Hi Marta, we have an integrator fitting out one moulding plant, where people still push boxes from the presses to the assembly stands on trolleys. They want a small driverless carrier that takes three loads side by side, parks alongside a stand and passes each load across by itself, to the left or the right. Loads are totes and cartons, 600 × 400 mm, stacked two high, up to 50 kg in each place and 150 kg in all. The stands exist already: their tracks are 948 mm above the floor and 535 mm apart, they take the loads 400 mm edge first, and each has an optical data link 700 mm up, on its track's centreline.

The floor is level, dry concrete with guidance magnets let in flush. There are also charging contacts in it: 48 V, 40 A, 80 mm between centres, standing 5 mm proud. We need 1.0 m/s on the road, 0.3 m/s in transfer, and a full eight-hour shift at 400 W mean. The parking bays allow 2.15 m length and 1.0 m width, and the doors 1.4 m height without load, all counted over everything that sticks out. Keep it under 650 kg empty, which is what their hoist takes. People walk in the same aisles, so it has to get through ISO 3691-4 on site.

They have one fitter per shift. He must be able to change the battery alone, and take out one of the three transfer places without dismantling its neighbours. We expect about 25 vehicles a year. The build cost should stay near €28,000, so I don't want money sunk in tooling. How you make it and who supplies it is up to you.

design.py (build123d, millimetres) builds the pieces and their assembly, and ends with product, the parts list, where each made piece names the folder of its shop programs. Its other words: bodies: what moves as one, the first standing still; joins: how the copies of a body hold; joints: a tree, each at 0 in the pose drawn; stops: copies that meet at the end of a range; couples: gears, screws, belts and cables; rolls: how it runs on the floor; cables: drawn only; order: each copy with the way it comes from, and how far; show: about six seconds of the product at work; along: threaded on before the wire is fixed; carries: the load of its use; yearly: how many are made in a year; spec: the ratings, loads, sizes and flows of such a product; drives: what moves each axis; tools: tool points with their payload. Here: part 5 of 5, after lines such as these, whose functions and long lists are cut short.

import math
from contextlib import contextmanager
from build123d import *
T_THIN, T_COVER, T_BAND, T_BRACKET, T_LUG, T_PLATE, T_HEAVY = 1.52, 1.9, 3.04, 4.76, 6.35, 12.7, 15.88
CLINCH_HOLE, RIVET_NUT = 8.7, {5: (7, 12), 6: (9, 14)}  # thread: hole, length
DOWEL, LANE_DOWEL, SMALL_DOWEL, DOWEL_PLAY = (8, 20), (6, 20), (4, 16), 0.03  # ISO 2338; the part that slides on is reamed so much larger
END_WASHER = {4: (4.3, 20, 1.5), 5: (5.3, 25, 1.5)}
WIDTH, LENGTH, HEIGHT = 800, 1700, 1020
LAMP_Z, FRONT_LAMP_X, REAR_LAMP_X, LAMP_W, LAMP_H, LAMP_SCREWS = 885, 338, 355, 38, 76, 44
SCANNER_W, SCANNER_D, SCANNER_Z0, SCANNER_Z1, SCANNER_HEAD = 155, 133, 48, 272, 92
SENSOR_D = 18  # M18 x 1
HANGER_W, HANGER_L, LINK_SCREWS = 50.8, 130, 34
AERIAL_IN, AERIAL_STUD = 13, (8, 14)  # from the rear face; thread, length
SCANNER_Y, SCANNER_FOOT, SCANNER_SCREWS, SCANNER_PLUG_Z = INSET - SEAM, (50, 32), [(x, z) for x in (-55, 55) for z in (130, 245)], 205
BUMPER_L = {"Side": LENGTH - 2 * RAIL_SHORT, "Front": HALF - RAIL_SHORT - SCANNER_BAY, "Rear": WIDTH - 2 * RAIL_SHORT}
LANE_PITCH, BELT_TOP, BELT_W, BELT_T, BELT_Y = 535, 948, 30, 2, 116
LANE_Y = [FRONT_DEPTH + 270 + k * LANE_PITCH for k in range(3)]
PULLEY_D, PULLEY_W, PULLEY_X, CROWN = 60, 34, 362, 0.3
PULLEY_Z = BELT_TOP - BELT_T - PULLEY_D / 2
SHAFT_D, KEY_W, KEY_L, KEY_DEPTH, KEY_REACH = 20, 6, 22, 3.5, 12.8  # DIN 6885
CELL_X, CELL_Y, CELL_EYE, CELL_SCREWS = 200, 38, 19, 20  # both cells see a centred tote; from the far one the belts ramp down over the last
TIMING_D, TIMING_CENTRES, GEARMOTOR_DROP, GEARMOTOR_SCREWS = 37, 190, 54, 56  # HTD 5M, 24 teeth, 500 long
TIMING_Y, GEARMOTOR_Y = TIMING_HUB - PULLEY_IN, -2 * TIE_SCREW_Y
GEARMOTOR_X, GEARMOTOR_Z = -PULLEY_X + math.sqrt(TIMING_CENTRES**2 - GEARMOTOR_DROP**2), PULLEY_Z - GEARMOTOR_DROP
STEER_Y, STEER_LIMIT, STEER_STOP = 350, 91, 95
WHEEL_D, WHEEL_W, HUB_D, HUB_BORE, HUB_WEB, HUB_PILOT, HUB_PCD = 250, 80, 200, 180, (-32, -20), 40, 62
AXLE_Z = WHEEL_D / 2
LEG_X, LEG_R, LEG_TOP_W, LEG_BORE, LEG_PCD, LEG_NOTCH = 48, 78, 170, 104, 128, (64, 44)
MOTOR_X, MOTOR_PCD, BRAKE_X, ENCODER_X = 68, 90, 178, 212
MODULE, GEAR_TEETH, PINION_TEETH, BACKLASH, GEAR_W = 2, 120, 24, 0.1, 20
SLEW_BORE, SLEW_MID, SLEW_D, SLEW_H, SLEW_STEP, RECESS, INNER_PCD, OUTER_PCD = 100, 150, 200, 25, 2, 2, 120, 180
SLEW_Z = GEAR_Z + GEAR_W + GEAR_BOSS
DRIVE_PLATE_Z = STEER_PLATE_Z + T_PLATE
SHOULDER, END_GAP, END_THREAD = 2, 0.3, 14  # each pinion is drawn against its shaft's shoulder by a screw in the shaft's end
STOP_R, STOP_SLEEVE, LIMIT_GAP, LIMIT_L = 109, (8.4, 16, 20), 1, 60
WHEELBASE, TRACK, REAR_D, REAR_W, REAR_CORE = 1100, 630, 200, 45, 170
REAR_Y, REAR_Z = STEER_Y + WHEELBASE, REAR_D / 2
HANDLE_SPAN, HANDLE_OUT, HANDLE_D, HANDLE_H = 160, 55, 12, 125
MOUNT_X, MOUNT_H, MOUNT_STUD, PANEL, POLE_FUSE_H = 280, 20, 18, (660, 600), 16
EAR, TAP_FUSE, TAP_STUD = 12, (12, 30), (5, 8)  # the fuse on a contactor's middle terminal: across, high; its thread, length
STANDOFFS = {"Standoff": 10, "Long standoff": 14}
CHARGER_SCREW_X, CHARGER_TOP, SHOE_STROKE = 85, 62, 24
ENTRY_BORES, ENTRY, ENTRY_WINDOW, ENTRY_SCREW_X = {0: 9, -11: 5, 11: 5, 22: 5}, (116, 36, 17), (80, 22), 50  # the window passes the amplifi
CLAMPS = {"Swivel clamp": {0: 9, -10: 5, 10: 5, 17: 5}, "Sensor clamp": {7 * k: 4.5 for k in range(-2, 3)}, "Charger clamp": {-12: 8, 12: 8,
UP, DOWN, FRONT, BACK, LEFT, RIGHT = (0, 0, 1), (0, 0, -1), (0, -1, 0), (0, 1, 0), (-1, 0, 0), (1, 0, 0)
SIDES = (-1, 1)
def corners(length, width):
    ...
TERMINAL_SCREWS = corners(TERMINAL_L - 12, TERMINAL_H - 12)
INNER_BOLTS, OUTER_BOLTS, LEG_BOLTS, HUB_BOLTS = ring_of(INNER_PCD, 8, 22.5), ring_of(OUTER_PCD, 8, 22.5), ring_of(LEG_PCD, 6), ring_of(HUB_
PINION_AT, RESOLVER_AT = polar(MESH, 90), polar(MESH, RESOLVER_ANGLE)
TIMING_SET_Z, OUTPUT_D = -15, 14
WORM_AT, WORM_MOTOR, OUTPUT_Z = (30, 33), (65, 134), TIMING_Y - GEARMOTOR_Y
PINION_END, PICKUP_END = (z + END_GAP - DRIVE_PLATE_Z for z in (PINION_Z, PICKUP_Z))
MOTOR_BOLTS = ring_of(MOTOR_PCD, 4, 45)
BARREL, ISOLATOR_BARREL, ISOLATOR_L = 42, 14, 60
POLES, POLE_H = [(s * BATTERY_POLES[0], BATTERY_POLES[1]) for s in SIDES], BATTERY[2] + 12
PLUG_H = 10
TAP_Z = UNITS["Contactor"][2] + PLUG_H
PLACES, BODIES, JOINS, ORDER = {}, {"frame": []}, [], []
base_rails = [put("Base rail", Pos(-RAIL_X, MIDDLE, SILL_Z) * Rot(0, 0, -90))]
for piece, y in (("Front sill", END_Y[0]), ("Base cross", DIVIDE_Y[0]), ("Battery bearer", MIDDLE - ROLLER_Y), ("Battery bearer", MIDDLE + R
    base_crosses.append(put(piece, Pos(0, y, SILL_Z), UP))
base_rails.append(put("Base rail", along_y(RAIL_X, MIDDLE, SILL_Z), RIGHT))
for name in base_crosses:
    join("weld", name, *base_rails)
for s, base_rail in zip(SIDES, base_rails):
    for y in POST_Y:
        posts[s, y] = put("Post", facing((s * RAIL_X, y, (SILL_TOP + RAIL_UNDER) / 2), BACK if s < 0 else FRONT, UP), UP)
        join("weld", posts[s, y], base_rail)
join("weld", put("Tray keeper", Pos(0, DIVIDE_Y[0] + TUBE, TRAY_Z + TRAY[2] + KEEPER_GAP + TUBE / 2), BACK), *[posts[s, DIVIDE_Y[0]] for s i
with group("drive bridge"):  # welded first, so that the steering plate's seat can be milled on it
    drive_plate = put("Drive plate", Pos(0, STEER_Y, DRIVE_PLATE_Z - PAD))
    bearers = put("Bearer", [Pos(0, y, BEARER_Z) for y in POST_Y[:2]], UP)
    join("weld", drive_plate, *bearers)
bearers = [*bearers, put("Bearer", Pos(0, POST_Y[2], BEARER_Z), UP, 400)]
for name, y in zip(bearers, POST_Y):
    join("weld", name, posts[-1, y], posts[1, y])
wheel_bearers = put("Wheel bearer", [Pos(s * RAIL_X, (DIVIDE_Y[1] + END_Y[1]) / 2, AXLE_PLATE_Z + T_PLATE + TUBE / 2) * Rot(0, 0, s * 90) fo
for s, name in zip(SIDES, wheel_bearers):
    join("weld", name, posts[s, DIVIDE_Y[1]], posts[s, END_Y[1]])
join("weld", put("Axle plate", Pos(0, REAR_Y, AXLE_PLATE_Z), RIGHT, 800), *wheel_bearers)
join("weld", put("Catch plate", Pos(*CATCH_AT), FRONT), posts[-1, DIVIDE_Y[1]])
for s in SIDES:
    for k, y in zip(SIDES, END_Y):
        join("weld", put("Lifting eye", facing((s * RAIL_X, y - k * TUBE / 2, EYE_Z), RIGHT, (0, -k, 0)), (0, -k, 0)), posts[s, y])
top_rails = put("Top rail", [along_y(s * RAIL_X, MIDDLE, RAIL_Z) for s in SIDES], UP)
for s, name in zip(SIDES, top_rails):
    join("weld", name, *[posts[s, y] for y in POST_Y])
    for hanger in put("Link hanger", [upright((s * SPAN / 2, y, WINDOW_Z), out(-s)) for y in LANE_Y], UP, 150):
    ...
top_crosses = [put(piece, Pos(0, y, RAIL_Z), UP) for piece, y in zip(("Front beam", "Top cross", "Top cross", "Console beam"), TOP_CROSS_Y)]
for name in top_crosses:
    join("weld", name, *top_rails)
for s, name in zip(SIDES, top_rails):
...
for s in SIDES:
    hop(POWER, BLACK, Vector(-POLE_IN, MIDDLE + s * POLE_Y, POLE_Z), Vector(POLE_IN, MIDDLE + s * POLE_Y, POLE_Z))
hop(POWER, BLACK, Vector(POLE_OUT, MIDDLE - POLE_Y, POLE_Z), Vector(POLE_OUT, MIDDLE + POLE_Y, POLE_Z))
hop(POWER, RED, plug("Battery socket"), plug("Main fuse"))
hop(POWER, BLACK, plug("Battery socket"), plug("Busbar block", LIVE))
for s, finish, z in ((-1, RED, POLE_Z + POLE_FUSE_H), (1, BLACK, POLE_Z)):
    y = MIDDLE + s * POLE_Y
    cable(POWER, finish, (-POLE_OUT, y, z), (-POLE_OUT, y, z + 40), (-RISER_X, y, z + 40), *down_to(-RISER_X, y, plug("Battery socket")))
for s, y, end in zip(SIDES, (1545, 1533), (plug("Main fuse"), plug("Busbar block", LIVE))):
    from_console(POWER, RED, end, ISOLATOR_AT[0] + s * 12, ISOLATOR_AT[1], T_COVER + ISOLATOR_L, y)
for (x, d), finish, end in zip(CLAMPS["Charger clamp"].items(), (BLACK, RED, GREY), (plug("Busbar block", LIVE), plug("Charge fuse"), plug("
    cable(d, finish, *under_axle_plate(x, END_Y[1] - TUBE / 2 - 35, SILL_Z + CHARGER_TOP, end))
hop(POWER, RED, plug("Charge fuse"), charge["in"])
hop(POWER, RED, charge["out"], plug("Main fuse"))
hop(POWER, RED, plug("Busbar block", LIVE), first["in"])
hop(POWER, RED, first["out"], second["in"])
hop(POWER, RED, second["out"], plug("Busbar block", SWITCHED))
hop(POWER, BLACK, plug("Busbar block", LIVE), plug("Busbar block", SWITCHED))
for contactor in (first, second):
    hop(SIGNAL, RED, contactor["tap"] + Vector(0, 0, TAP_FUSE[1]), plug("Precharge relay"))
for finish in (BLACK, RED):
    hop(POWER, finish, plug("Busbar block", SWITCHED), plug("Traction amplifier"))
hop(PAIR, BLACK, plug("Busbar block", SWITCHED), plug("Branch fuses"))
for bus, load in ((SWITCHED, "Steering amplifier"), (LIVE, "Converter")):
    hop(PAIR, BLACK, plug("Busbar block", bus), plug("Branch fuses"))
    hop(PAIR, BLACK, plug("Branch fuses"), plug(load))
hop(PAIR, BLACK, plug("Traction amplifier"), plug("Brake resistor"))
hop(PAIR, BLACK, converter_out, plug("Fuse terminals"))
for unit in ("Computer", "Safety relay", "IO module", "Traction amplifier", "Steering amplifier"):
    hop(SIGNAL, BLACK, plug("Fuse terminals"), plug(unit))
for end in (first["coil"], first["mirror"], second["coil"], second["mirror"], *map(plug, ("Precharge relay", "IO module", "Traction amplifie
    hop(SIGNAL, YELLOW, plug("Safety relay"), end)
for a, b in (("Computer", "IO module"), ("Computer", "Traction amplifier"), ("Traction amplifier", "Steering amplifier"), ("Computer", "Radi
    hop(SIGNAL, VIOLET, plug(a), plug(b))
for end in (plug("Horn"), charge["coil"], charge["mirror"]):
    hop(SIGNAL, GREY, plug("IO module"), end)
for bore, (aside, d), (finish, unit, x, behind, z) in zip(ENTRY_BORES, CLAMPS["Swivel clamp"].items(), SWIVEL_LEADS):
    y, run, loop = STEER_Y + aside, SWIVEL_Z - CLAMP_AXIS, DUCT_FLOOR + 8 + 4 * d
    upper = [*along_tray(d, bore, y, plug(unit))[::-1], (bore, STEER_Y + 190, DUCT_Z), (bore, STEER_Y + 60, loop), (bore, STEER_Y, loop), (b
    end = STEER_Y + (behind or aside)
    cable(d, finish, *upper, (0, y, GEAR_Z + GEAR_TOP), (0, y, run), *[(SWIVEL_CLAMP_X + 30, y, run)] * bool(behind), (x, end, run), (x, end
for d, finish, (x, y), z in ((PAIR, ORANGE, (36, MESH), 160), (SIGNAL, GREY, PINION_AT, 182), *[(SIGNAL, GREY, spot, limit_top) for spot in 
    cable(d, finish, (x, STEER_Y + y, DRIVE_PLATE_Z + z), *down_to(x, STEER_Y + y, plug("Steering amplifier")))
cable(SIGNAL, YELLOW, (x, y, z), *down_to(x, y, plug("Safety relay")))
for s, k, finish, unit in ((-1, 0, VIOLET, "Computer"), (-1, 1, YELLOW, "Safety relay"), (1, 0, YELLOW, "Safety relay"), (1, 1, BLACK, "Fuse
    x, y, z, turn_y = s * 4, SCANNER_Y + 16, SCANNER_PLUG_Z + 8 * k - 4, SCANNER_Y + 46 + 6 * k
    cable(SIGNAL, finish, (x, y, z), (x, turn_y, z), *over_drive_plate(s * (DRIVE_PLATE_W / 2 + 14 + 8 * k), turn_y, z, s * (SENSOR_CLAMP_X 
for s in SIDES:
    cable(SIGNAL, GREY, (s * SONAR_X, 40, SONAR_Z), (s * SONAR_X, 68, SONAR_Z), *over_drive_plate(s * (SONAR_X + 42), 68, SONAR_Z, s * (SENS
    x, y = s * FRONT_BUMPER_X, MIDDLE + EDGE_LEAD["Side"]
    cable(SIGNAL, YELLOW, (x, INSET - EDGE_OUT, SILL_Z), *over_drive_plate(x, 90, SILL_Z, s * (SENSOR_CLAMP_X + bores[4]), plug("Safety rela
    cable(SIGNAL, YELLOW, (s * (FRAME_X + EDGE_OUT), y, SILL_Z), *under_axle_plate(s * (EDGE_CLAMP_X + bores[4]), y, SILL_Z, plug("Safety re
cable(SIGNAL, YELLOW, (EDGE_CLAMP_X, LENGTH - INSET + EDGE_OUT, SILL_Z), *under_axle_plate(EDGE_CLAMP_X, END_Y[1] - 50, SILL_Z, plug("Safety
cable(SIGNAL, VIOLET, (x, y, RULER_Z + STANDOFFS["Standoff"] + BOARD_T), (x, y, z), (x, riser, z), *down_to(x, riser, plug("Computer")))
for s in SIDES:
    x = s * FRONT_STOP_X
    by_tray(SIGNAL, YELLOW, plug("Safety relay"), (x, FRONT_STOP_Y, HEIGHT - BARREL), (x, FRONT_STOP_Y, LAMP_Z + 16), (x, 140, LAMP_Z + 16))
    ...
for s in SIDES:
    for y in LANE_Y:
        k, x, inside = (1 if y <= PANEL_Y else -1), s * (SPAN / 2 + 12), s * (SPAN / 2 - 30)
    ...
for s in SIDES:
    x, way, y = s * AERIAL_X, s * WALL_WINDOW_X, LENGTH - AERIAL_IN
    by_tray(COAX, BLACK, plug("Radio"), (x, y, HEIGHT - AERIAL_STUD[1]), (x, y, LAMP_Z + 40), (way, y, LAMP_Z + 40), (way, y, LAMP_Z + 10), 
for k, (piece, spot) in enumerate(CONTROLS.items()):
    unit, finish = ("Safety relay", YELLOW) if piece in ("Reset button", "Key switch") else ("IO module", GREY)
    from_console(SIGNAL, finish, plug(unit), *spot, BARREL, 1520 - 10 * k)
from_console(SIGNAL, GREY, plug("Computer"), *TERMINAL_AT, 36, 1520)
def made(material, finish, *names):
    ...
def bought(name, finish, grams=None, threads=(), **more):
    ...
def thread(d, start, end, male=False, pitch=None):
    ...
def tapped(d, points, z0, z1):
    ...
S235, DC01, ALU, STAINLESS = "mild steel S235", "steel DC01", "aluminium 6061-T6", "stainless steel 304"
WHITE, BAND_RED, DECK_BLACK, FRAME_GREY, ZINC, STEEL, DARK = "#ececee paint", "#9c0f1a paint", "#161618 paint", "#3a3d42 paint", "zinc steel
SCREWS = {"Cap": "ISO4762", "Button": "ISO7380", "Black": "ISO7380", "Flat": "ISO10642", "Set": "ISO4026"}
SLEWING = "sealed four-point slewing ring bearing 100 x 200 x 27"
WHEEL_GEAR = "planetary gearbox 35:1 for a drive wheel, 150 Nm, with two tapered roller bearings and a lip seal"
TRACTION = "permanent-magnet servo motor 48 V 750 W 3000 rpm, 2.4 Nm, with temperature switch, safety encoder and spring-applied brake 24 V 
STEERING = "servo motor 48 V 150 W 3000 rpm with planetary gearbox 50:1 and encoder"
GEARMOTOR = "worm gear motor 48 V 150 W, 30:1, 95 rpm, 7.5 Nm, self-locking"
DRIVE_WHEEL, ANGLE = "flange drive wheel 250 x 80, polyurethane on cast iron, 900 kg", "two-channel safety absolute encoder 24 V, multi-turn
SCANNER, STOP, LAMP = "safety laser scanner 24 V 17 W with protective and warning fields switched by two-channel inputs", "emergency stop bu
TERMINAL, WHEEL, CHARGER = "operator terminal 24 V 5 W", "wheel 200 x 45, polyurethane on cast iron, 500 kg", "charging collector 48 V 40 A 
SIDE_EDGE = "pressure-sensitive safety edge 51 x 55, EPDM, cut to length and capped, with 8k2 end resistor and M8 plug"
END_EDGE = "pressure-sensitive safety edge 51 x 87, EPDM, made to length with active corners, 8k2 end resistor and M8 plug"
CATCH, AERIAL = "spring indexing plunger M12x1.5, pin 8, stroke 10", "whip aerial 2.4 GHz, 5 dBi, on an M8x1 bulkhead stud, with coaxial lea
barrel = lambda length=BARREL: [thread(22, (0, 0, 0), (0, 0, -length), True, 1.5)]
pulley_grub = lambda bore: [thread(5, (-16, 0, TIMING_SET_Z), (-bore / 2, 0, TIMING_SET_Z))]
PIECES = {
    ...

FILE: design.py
    **made(S235, ZINC, "Steering plate", "Motor bracket", "Lane foot"),
    **made(S235, WHITE, "Housing stay"),
    **made(S235, DECK_BLACK, "Scanner bracket"),
    **made(DC01, WHITE, "Front cover", "Rear cover", "Left cover", "Right cover", "Front housing", "Rear housing", "End wall", "Console", "Console cheek", "Cover hook"),
    **made(DC01, BAND_RED, "Front band", "Left band", "Right band", "Band corner"),
    **made(DC01, DECK_BLACK, "Deck cover", "End deck cover"),
    **made(DC01, "#26282a paint", "Lane cover", "Apron"),
    **made("galvanised steel DX51D", ZINC, "Cable tray", "Gear guard"),
    **made(STAINLESS, "stainless steel", "Front guide", "Rear guide", "Belt bed", "Guard rod", "Rating plate"),
    **made(ALU, "black anodised aluminium", "Front cheek", "Rear cheek"),
    **made(ALU, "aluminium", "Tie bar", "Guide post", "Drive pulley", "Idler"),
    **made("aluminium 6063-T6", "aluminium", "Side bumper rail", "Front bumper rail", "Rear bumper rail"),
    **made("aluminium 5052-H32", "aluminium", "Ruler tray", "Electrical plate"),
    **made("steel C45", "blackened steel", "Ring gear", "Steering pinion", "Encoder pinion", "Drive shaft", "Idler axle", "Rear axle"),
    **made("free-cutting steel 11SMnPb30", ZINC, "Inner spacer", "Outer spacer"),
    **made("acetal (POM)", DARK, "Skid"),
    **made("acrylic", "#24090d plastic", "Side window", "Front window"),
    **made("FR4", "green", "Lane board", "Ruler board"),
    **{name: {"bought": f"{SCREWS[name.split()[0]]} {name.split()[2]}", **({"finish": "blackened steel"} if name.startswith("Black") else {})}
       for name in PLACES if name.split()[0] in SCREWS and " screw " in name},
    **{f"Cover screw M6x{n}": bought(f"cover screw M6x{n} with a wide black head", DARK, 12, [thread(6, (0, 0, 0), (0, 0, -n), True)], material="steel") for n in (10, 16, 35)},
    "Axle nut": {"bought": "ISO7040 M16"},
    "Axle washer": {"bought": "ISO7089 M16"},
    "Skid washer": {"bought": "ISO7089 M6"},
    "Clinch nut": {"bought": "CLINCH M6"},
    "Switch nut": {"bought": "ISO4035 M8x1"},
    **{name: {"bought": f"STANDOFF M3x{length}"} for name, length in STANDOFFS.items()},
    **{f"Rivet nut M{d}": bought(f"flush steel rivet nut M{d}", ZINC, grams, [thread(d, (0, 0, 1 - d), (0, 0, -RIVET_NUT[d][1]))]) for d, grams in ((5, 1.5), (6, 3.5))},
    **{"Dowel {}x{}".format(*size): {"bought": "ISO2338 {}x{}".format(*size)} for size in (DOWEL, LANE_DOWEL, SMALL_DOWEL)},
    **{f"Wide washer M{d}": bought(f"heavy washer DIN 7349 M{d}", ZINC, grams) for d, grams in ((5, 2.4), (6, 4.6))},
    **{f"End washer M{d}": bought("steel washer {} x {} x {}".format(*END_WASHER[d]), ZINC, grams) for d, grams in ((4, 3.5), (5, 5.5))},
    **{name: bought(edge, "#2c2c2c rubber", round(grams), material="rubber EPDM") for name, edge, grams in (
        ("Side bumper", SIDE_EDGE, 0.95 * BUMPER_L["Side"]), ("Side bumper cap", SIDE_EDGE, 9), ("Front bumper", END_EDGE, 1.25 * BUMPER_L["Front"]),
        ("Rear bumper", END_EDGE, 1.25 * BUMPER_L["Rear"]), ("Front bumper cap", END_EDGE, 16), ("Bumper corner", END_EDGE, 90))},
    "Lead bush": bought("slit rubber cable bush 4.5 x 12 x 45", "black rubber", 5, material="rubber EPDM"),
    "Cable entry": bought("split cable entry frame with slit inserts for 9, 5, 5 and 5 mm", DARK, 70, tapped(4, [(s * ENTRY_SCREW_X, 0) for s in SIDES], ENTRY[2], ENTRY[2] - 12), material="PA6"),
    "Ruler potting": bought("clear two-part polyurethane potting resin", "clear", 360, material="TPU"),
    "Battery pad": bought("self-adhesive EPDM foam strip 40 x 12, 300 long", "black rubber", 22, material="foam"),
    "Tray handle": bought("steel bow handle 12 x 160 x 55, M6", ZINC, 200, tapped(6, [(s * HANDLE_SPAN / 2, 0) for s in SIDES], 0, 16)),
    "Catch body": bought(CATCH, ZINC, 35, [thread(12, (0, 0, 0), (0, 0, -T_LUG), True, 1.5)]),
    "Catch pin": bought(CATCH, DARK, 25),
    **{name: bought(f"split cable clamp block for {', '.join(map(str, bores.values()))} mm", DARK, 25, material="PA6") for name, bores in CLAMPS.items()},
    "Tray grommet": bought("edge grommet strip for 1.5 mm sheet", "black rubber", 13, material="rubber EPDM"),
    "Wall grommet": bought("edge grommet strip for 3 mm sheet", "black rubber", 8, material="rubber EPDM"),
    "Stop sleeve": bought("steel spacer sleeve 8.4 x 16 x 20", ZINC, 23),
    "Wheel bearing inner": {"bought": "BEARING 6204"},
    "Wheel bearing outer": {"bought": "BEARING 6204"},
    "Lane bearing inner": {"bought": "BEARING 6003"},
    "Lane bearing outer": {"bought": "BEARING 6003"},
    "Key": bought("parallel key DIN 6885 A 6 x 6 x 22", STEEL, 6),
    "Shim": bought("spacer ring 17 x 22 x 1.5", STEEL, 2),
    "Housing spacer": bought("spacer sleeve 6.4 x 14 x 20", "aluminium", 7),
    "Rear wheel": bought(WHEEL, "cast iron", 3200),
    "Rear tyre": bought(WHEEL, "#b5782f plastic", 480),
    "Wheel hub": bought(DRIVE_WHEEL, "cast iron", 5500),
    "Drive tyre": bought(DRIVE_WHEEL, "#b5782f plastic", 1700),
    "Slewing inner": bought(SLEWING, STEEL, 1750),
    "Slewing outer": bought(SLEWING, STEEL, 2600, tapped(8, OUTER_BOLTS, SLEW_H, 0)),
    "Wheel gear case": bought(WHEEL_GEAR, "#5b6168 paint", 3400, tapped(8, LEG_BOLTS, LEG_X, LEG_X - 12) + tapped(6, MOTOR_BOLTS, MOTOR_X, MOTOR_X - 14)),
    "Wheel gear output": bought(WHEEL_GEAR, STEEL, 2000, tapped(8, HUB_BOLTS, HUB_WEB[1], HUB_WEB[1] + 16)),
    "Wheel gear sun": bought(WHEEL_GEAR, STEEL, 110),
    "Traction stator": bought(TRACTION, "black paint", 2300),
    "Traction rotor": bought(TRACTION, STEEL, 1000),
    "Brake": bought(TRACTION, ZINC, 850),
    "Brake lever": bought(TRACTION, ZINC, 70),
    "Release switch": bought(TRACTION, DARK, 20),
    "Brake disc": bought(TRACTION, "#5a4632 plastic", 60),
    "Traction encoder": bought(TRACTION, DARK, 45),
    "Code disc": bought(TRACTION, "aluminium", 10),
    "Steering gear case": bought(STEERING, STEEL, 1100),
    "Steering gear output": bought(STEERING, STEEL, 650, tapped(5, [(0, 0)], PINION_END, PINION_END + END_THREAD)),
    "Steering stator": bought(STEERING, "#c8401e paint", 950),
    "Steering rotor": bought(STEERING, STEEL, 400),
    "Steering motor encoder": bought(STEERING, DARK, 60),
    "Angle encoder": bought(ANGLE, "aluminium", 280),

    "Angle encoder shaft": bought(ANGLE, STEEL, 60, tapped(4, [(0, 0)], PICKUP_END, PICKUP_END + END_THREAD)),
    "Limit switch": bought("inductive limit switch M8, 24 V, range 2 mm", "nickel", 25, [thread(8, (0, 0, 0), (0, 0, LIMIT_L - 10), True, 1)]),
    "Lane gearmotor": bought(GEARMOTOR, "#8b9096 paint", 3000, tapped(6, corners(GEARMOTOR_SCREWS, GEARMOTOR_SCREWS), 0, 12)),
    "Lane gearmotor output": bought(GEARMOTOR, STEEL, 450),
    "Shaft pulley": bought("toothed pulley HTD 5M, 24 teeth, bore 20", "aluminium", 60, pulley_grub(SHAFT_D)),
    "Motor pulley": bought("toothed pulley HTD 5M, 24 teeth, bore 14", "aluminium", 70, pulley_grub(OUTPUT_D)),
    "Toothed belt": bought("toothed belt HTD 500-5M-15", "black rubber", 30, material="rubber CR"),
    "Belt": bought("flat conveyor belt 30 x 2, coated polyester fabric, hot spliced", "#d9d9d0 plastic", 110, material="TPU"),
    "Scanner": bought(SCANNER, "#e3c712 paint", 3600, [thread(6, (x, 0, z - SCANNER_Z0), (x, -10, z - SCANNER_Z0)) for x, z in SCANNER_SCREWS]),
    "Scanner window": bought(SCANNER, DARK, 900),
    "Sonar": bought("ultrasonic sensor M30, 24 V", DARK, 90, [thread(30, (0, 0, 0), (0, 0, -40), True, 1.5)]),
    "Sonar nut": bought("lock nut M30x1.5", DARK, 6, [thread(30, (0, 0, 0), (0, 0, 6), False, 1.5)]),
    "Obstacle sensor": bought("infrared obstacle sensor M18, 24 V", "nickel", 60, [thread(SENSOR_D, (0, 0, 0), (0, 0, 36), True, 1)]),
    "Optical link": bought("optical data link 24 V", DARK, 90, tapped(4, [(s * LINK_SCREWS / 2, 0) for s in SIDES], 0, 9)),
    "Aerial base": bought(AERIAL, "nickel", 22, [thread(AERIAL_STUD[0], (0, 0, 0), (0, 0, -AERIAL_STUD[1]), True, 1)]),
    "Aerial": bought(AERIAL, DARK, 18),
    "Aerial nut": {"bought": "ISO4035 M8x1"},
    "Photocell": bought("photocell 24 V with background suppression, set to 200 mm, M8 plug", "blue plastic", 20, tapped(3, [(s * CELL_SCREWS / 2, 0) for s in SIDES], 0, 8)),
    "Lamp": bought(LAMP, DARK, 25, tapped(3, [(0, s * LAMP_SCREWS / 2) for s in SIDES], 0, 5.2)),
    "Lamp lens": bought(LAMP, "#d0500f plastic", 8),
    "Stop collar": bought(STOP, "#e3c712 plastic", 20, barrel()),
    "Stop button": bought(STOP, "#d21f26 plastic", 20),
    "Stop disc": bought("legend disc 60 for a stop button", "#e3c712 plastic", 3),
    "Start button": bought("push button 22 mm, green, 24 V 3 A", "#2aa876 plastic", 20, barrel()),
    "Halt button": bought("push button 22 mm, red, 24 V 3 A", "#d21f3c plastic", 20, barrel()),
    "Reset button": bought("push button 22 mm, grey, 24 V 3 A", "#7a828c plastic", 20, barrel()),
    "Key switch": bought("key switch 22 mm, 24 V 3 A", DARK, 45, barrel()),
    "Button nut": bought("lock nut M22x1.5", DARK, 2, [thread(22, (0, 0, 0), (0, 0, 6), False, 1.5)]),
    "Isolator knob": bought("knob for a battery isolator", DARK, 45, barrel(ISOLATOR_BARREL)),
    "Isolator": bought("battery isolator switch 48 V 100 A", DARK, 220, [thread(22, (0, 0, 0), (0, 0, ISOLATOR_BARREL), False, 1.5)]),
    "Terminal": bought(TERMINAL, "#e2e4e0 plastic", 800, tapped(3, TERMINAL_SCREWS, 0, 5.2)),
    "Display": bought(TERMINAL, "#2d4436 plastic", 9),
    "Keypad": bought(TERMINAL, "#e2e6a0 plastic", 25),
    "Battery": bought("sealed lead battery 12 V 100 Ah", "#4b5158 plastic", 32000, tapped(6, POLES, POLE_H, POLE_H - 11)),
    "Pole fuse": bought("battery terminal fuse 58 V 100 A", DARK, 45, [thread(6, (0, 0, 0), (0, 0, -9), True)]),
    "Roller rail": bought("roller rail 36 x 28 with nine steel rollers and a flared guide lip", ZINC, 1600),
    "Charging collector": bought(CHARGER, DARK, 900),
    "Shoe carrier": bought(CHARGER, DARK, 220),
    "Charging shoe": bought(CHARGER, "copper", 110),
    "Rubber mount": bought("anti-vibration mount 25 x 20, M6", "black rubber", 30, [thread(6, (0, 0, 0), (0, 0, -MOUNT_STUD), True), thread(6, (0, 0, MOUNT_H), (0, 0, MOUNT_H - 9))]),
    "DIN rail": bought("top-hat rail EN 60715 35 x 7.5", ZINC, 140),
    "Traction amplifier": bought("servo amplifier 48 V 25 A, 50 A peak, with chopper, safe torque off and 24 V logic supply", "#2f5fa8 paint", 1100),
    "Steering amplifier": bought("servo amplifier 48 V 5 A, 12 A peak, with safe torque off and 24 V logic supply", "#2f5fa8 paint", 500),
    "Brake resistor": bought("brake resistor 3.3 ohm 200 W", "aluminium", 450),
    "Battery socket": bought("keyed battery plug and socket 48 V 120 A", "blue plastic", 180),
    "Main fuse": bought("fuse holder with a 60 A fuse", DARK, 120),
    "Charge fuse": bought("fuse holder with a 50 A fuse", DARK, 100),
    "Branch fuses": bought("fuse holder 58 V with two 15 A and three 10 A fuses", DARK, 140),
    "Contactor": bought("contactor 48 V 80 A with mirror contact, coil 24 V 7 W", DARK, 350, tapped(TAP_STUD[0], [(0, 0)], TAP_Z, TAP_Z - PLUG_H)),
    "Tap fuse": bought("stud-mounted fuse holder M5 with a 3 A 58 V fuse", DARK, 10, [thread(TAP_STUD[0], (0, 0, 0), (0, 0, -TAP_STUD[1]), True)]),
    "Precharge relay": bought("precharge relay 60 V 5 A with a 22 ohm 25 W resistor, coil 24 V", DARK, 130),
    "Busbar block": bought("covered two-pole busbar block 100 A", DARK, 250),
    "Converter": bought("DC converter 48 V to 24 V 500 W", "aluminium", 1200),
    "Computer": bought("vehicle computer 24 V 25 W with CAN", "#6f757c paint", 1900),
    "Radio": bought("radio modem 24 V 3 W with two aerial ports", "#d8d8d8 plastic", 200),
    "Gyroscope": bought("yaw gyroscope 24 V 1 W", "aluminium", 120),
    "Horn": bought("horn 24 V 3 W", DARK, 90),
    "Safety relay": bought("programmable two-channel safety relay 24 V, 25 ms, with safe speed and angle inputs, five 8k2 edge inputs and sixteen 2 A safety outputs", "#e3c712 plastic", 650),
    "IO module": bought("CAN input and output module 24 V, 32 ports", "#c4c8cc plastic", 600),
    "Fuse terminals": bought("block of fused terminals 24 V 20 A", "grey plastic", 260),
    "Blue tote": bought("stack-and-nest tote 600 x 400 x 350, blue", "#4a5fc4 plastic", 2900, prop=True),
    "Green tote": bought("stack-and-nest tote 600 x 400 x 350, green", "#14702c plastic", 2900, prop=True),
}


def hinge(name, on, moves, point, axis, **more):
    return {"name": name, "type": "hinge", "on": on, "moves": moves, "at": list(point), "axis": list(axis), **more}


JOINTS = [
    # The controller steers to 90 degrees each way; the limit switches trip at 91, and the range ends at the stops.
    hinge("steering", "frame", "swivel", (0, STEER_Y, SLEW_Z + SLEW_H / 2), UP, range=[-STEER_STOP, STEER_STOP]),
    hinge("steering pinion", "frame", "steering pinion", on_pivot([PINION_AT], DRIVE_PLATE_Z)[0], UP),
    hinge("steering rotor", "frame", "steering rotor", on_pivot([PINION_AT], DRIVE_PLATE_Z + 115)[0], UP),
    hinge("encoder pinion", "frame", "encoder pinion", on_pivot([RESOLVER_AT], DRIVE_PLATE_Z)[0], UP),
    hinge("traction", "swivel", "drive wheel", (0, STEER_Y, AXLE_Z), RIGHT),
    hinge("traction rotor", "swivel", "traction rotor", ((MOTOR_X + BRAKE_X) / 2, STEER_Y, AXLE_Z), RIGHT),
    *[hinge(f"{side} wheel", "frame", f"{side} wheel", (s * TRACK / 2, REAR_Y, REAR_Z), RIGHT) for s, side in zip(SIDES, ("left", "right"))],
    {"name": "charging shoes", "type": "slide", "on": "frame", "moves": "shoes", "at": list((charger * Pos(0, 0, 31)).position), "axis": list(DOWN), "range": [0, SHOE_STROKE]},
    # The totes lie on the belts, which carry them off either side by friction
    {"name": "load", "type": "slide", "on": "frame", "moves": "load", "at": [0, LANE_Y[0], BELT_TOP], "axis": list(RIGHT), "range": [0, WIDTH], "loose": True},
]
COUPLES = [
    {"follows": "steering pinion", "drive": "steering", "ratio": -GEAR_TEETH / PINION_TEETH, "between": ["Steering pinion-1", "Ring gear-1"]},
    {"follows": "encoder pinion", "drive": "steering", "ratio": -GEAR_TEETH / PINION_TEETH, "between": ["Encoder pinion-1", "Ring gear-1"]},
    {"follows": "steering rotor", "drive": "steering pinion", "ratio": 50, "between": ["Steering rotor-1", "Steering gear output-1"], "unit": True},
    {"follows": "traction rotor", "drive": "traction", "ratio": 35, "between": ["Wheel gear sun-1", "Wheel gear output-1"], "unit": True},
]
DRIVES = [
    {"joint": "steering", "by": ["Steering stator-1", "Steering rotor-1"], "rated": 80, "peak": 160, "speed": 45},
    {"joint": "traction", "by": ["Traction stator-1", "Traction rotor-1"], "rated": 65, "peak": 150, "speed": 458, "brake": True},
    {"joint": "charging shoes", "by": [collector, carrier], "rated": 60, "peak": 100, "speed": 50},
]
for n, lane in enumerate(LANES, 1):
    name, y = f"lane {n}", lane["y"]
    JOINTS += [hinge(name, "frame", f"{name} shaft", (-PULLEY_X, y, PULLEY_Z), BACK), hinge(f"{name} motor", "frame", f"{name} motor", (GEARMOTOR_X, y + GEARMOTOR_Y + WORM_AT[1], GEARMOTOR_Z), BACK)]
    COUPLES.append({"follows": f"{name} motor", "drive": name, "between": [lane["driver"], lane["driven"]], "belt": lane["toothed"]})
    for s, side, idler, pulley, belt in zip(SIDES, ("front", "rear"), lane["idlers"], lane["pulleys"], lane["belts"]):
        JOINTS.append(hinge(f"{name} {side} idler", "frame", f"{name} {side} idler", (PULLEY_X, y + s * BELT_Y, PULLEY_Z), BACK))
        COUPLES.append({"follows": f"{name} {side} idler", "drive": name, "between": [idler, pulley], "belt": belt})
    DRIVES.append({"joint": name, "by": lane["motor"], "rated": 7.5, "peak": 12, "speed": 570})

TRANSFER = 110
BELT_TURN = math.degrees(TRANSFER / (PULLEY_D / 2 + BELT_T))

product = {
    "name": "Three-lane tote carrier AGV",
    "yearly": 25,
    "pieces": PIECES,
    "bodies": BODIES,
    "joins": JOINS,
    "joints": JOINTS,
    "couples": COUPLES,
    "drives": DRIVES,
    "stops": [*[{"joint": "steering", "at": s * STEER_STOP, "between": [stop_lug, bolt]} for s, bolt in zip(SIDES, stop_bolts)],
              *[{"joint": "charging shoes", "at": end, "between": [carrier, collector]} for end in (0, SHOE_STROKE)]],
    "rolls": {"along": list(FRONT), "wheels": [["traction", "Drive tyre-1"], ["left wheel", "Rear tyre-1"], ["right wheel", "Rear tyre-2"]], "driven_by": "traction"},
    "tools": [{"on": lane["belts"][0], "at": [0, lane["y"], BELT_TOP], "payload_kg": 50} for lane in LANES],
    "carries": [{"on": [f"Belt bed-{2 * n + 1}", f"Belt bed-{2 * n + 2}"], "newtons": 500} for n in range(3)],
    # Rail 48 V, 60 A: four 12 V 100 Ah blocks in series > pole fuse > battery socket > main fuse > isolator > live busbar block.
    # Charging, 48 V 40 A: shoes > charge fuse > third contactor > main fuse, on the battery's side of the isolator. The IO module lowers the shoes
    # and closes that contactor; with the isolator off, both busbar blocks are dead, the 24 V rail fails and the contactor drops.
    # Rail 48 V drives, 60 A: live busbar block > two contactors in series > switched busbar block > traction amplifier (19 A, 45 A peak), and by the
    # branch fuses > steering amplifier (4 A, 9 A peak) and the three lane boards (3.9 A each, ramped and limited to 6.3 A). Lanes run only at a standstill.
    # The first contactor closes, the precharge relay fills the capacitors through 22 ohm (2.2 A), and the second closes after half a second.
    # Each of the two precharge leads starts at a 3 A fuse on its contactor's terminal.
    # Rail 24 V, 20 A, 6 A used: live busbar block > 15 A fuse > converter > fuse terminals > computer, safety relay, IO module, scanner and the logic of
    # both amplifiers, which with the relay feed the encoders and limit switches: position is kept through every stop.
    # Traction motor (orange): traction amplifier, down through the slewing ring; its chopper feeds the brake resistor.
    # Its safety encoder (grey): safety relay, which passes the count on to the amplifier.
    # Brake (yellow, 24 V 0.5 A): two outputs of the safety relay, one in each pole. It gives 105 Nm at the wheel, and slows 700 kg at 1.2 m/s2; with 0.1 s
    # for relay and brake to act, the stop from 1 m/s takes 0.52 m. Its release switch (yellow): two inputs of the safety relay.
    # Steering motor (orange), its encoder and both limit switches (grey): steering amplifier.
    # Angle encoder (yellow, two channels): safety relay, which passes the angle on to the amplifier, and stops the vehicle if the motor's count differs by 1 degree.
    # The two gap cells of each lane (grey): IO module. A lane unloads until its gap cell is clear, and the vehicle doesn't travel while any of the six sees a load.
    # Safety relay (yellow), inputs: four stop buttons, five safety edges, the scanner, the release switch, the reset button, the key switch, both drive
    # contactors' mirror contacts, the wheel's safety encoder and the angle encoder. Outputs: both contactors, precharge relay, brake, safe torque off of both
    # amplifiers, and four pairs of lines that choose the scanner's field.
    #   A stop button, an edge, the key or the brake's lever: torque off, brake on, both contactors open, so that all five drives are dead until the cause is
    #   gone and the reset button is pressed.
    #   The scanner's warning field: the computer slows the vehicle. Its protective field, which the relay chooses by speed and angle: the motor brakes, then
    #   torque off and brake on; the contactors stay shut, and the vehicle starts by itself 2 s after the field is clear.
    #   Only the side edges guard the flanks; they trip after 8 mm and have 25 more. So the relay lets the wheel's speed fall with the steering angle, and a
    #   flank swings less than 25 in any stop:   degrees, up to   2     5     10    15    30    45    95
    #                                            m/s              1.0   0.6   0.4   0.3   0.2   0.15  0.12
    #   Backward it allows 0.15 m/s at most. The stop then takes 35 of the rear edge's 65 mm, and the rear stop buttons lie 41 behind its nose.
    # Lamps, horn, obstacle sensors, sonars, optical links, and the start and halt buttons (grey): IO module.
    # Amplifiers and IO module: computer, by CAN. Scanner: computer, by a data line. Radio, gyroscope, terminal and magnet ruler: computer, by serial
    # lines that also bring their 24 V or 5 V.
    # Both aerials, on the rear housing: radio, by coaxial cable.
    # No fan: the amplifiers and the converter cool through their fins and the aluminium plate.
    "cables": CABLES,
    "order": ORDER,
    "show": [
        {"move": {"steering": 60}, "seconds": 0.8},
        {"move": {"steering": -60}, "seconds": 1.2},
        {"move": {"steering": 0}, "seconds": 0.6},
        {"move": {"traction": 360}, "seconds": 1.6},
        {"move": {"load": TRANSFER, "charging shoes": SHOE_STROKE, **{f"lane {n}": BELT_TURN for n in (1, 2, 3)}}, "seconds": 1},
        {"move": {"load": 0, "charging shoes": 0, **{f"lane {n}": 0 for n in (1, 2, 3)}}, "seconds": 1},
    ],
    "spec": {"grams": 550000, "volts": 48, "watts": 400, "run_hours": 8},
}
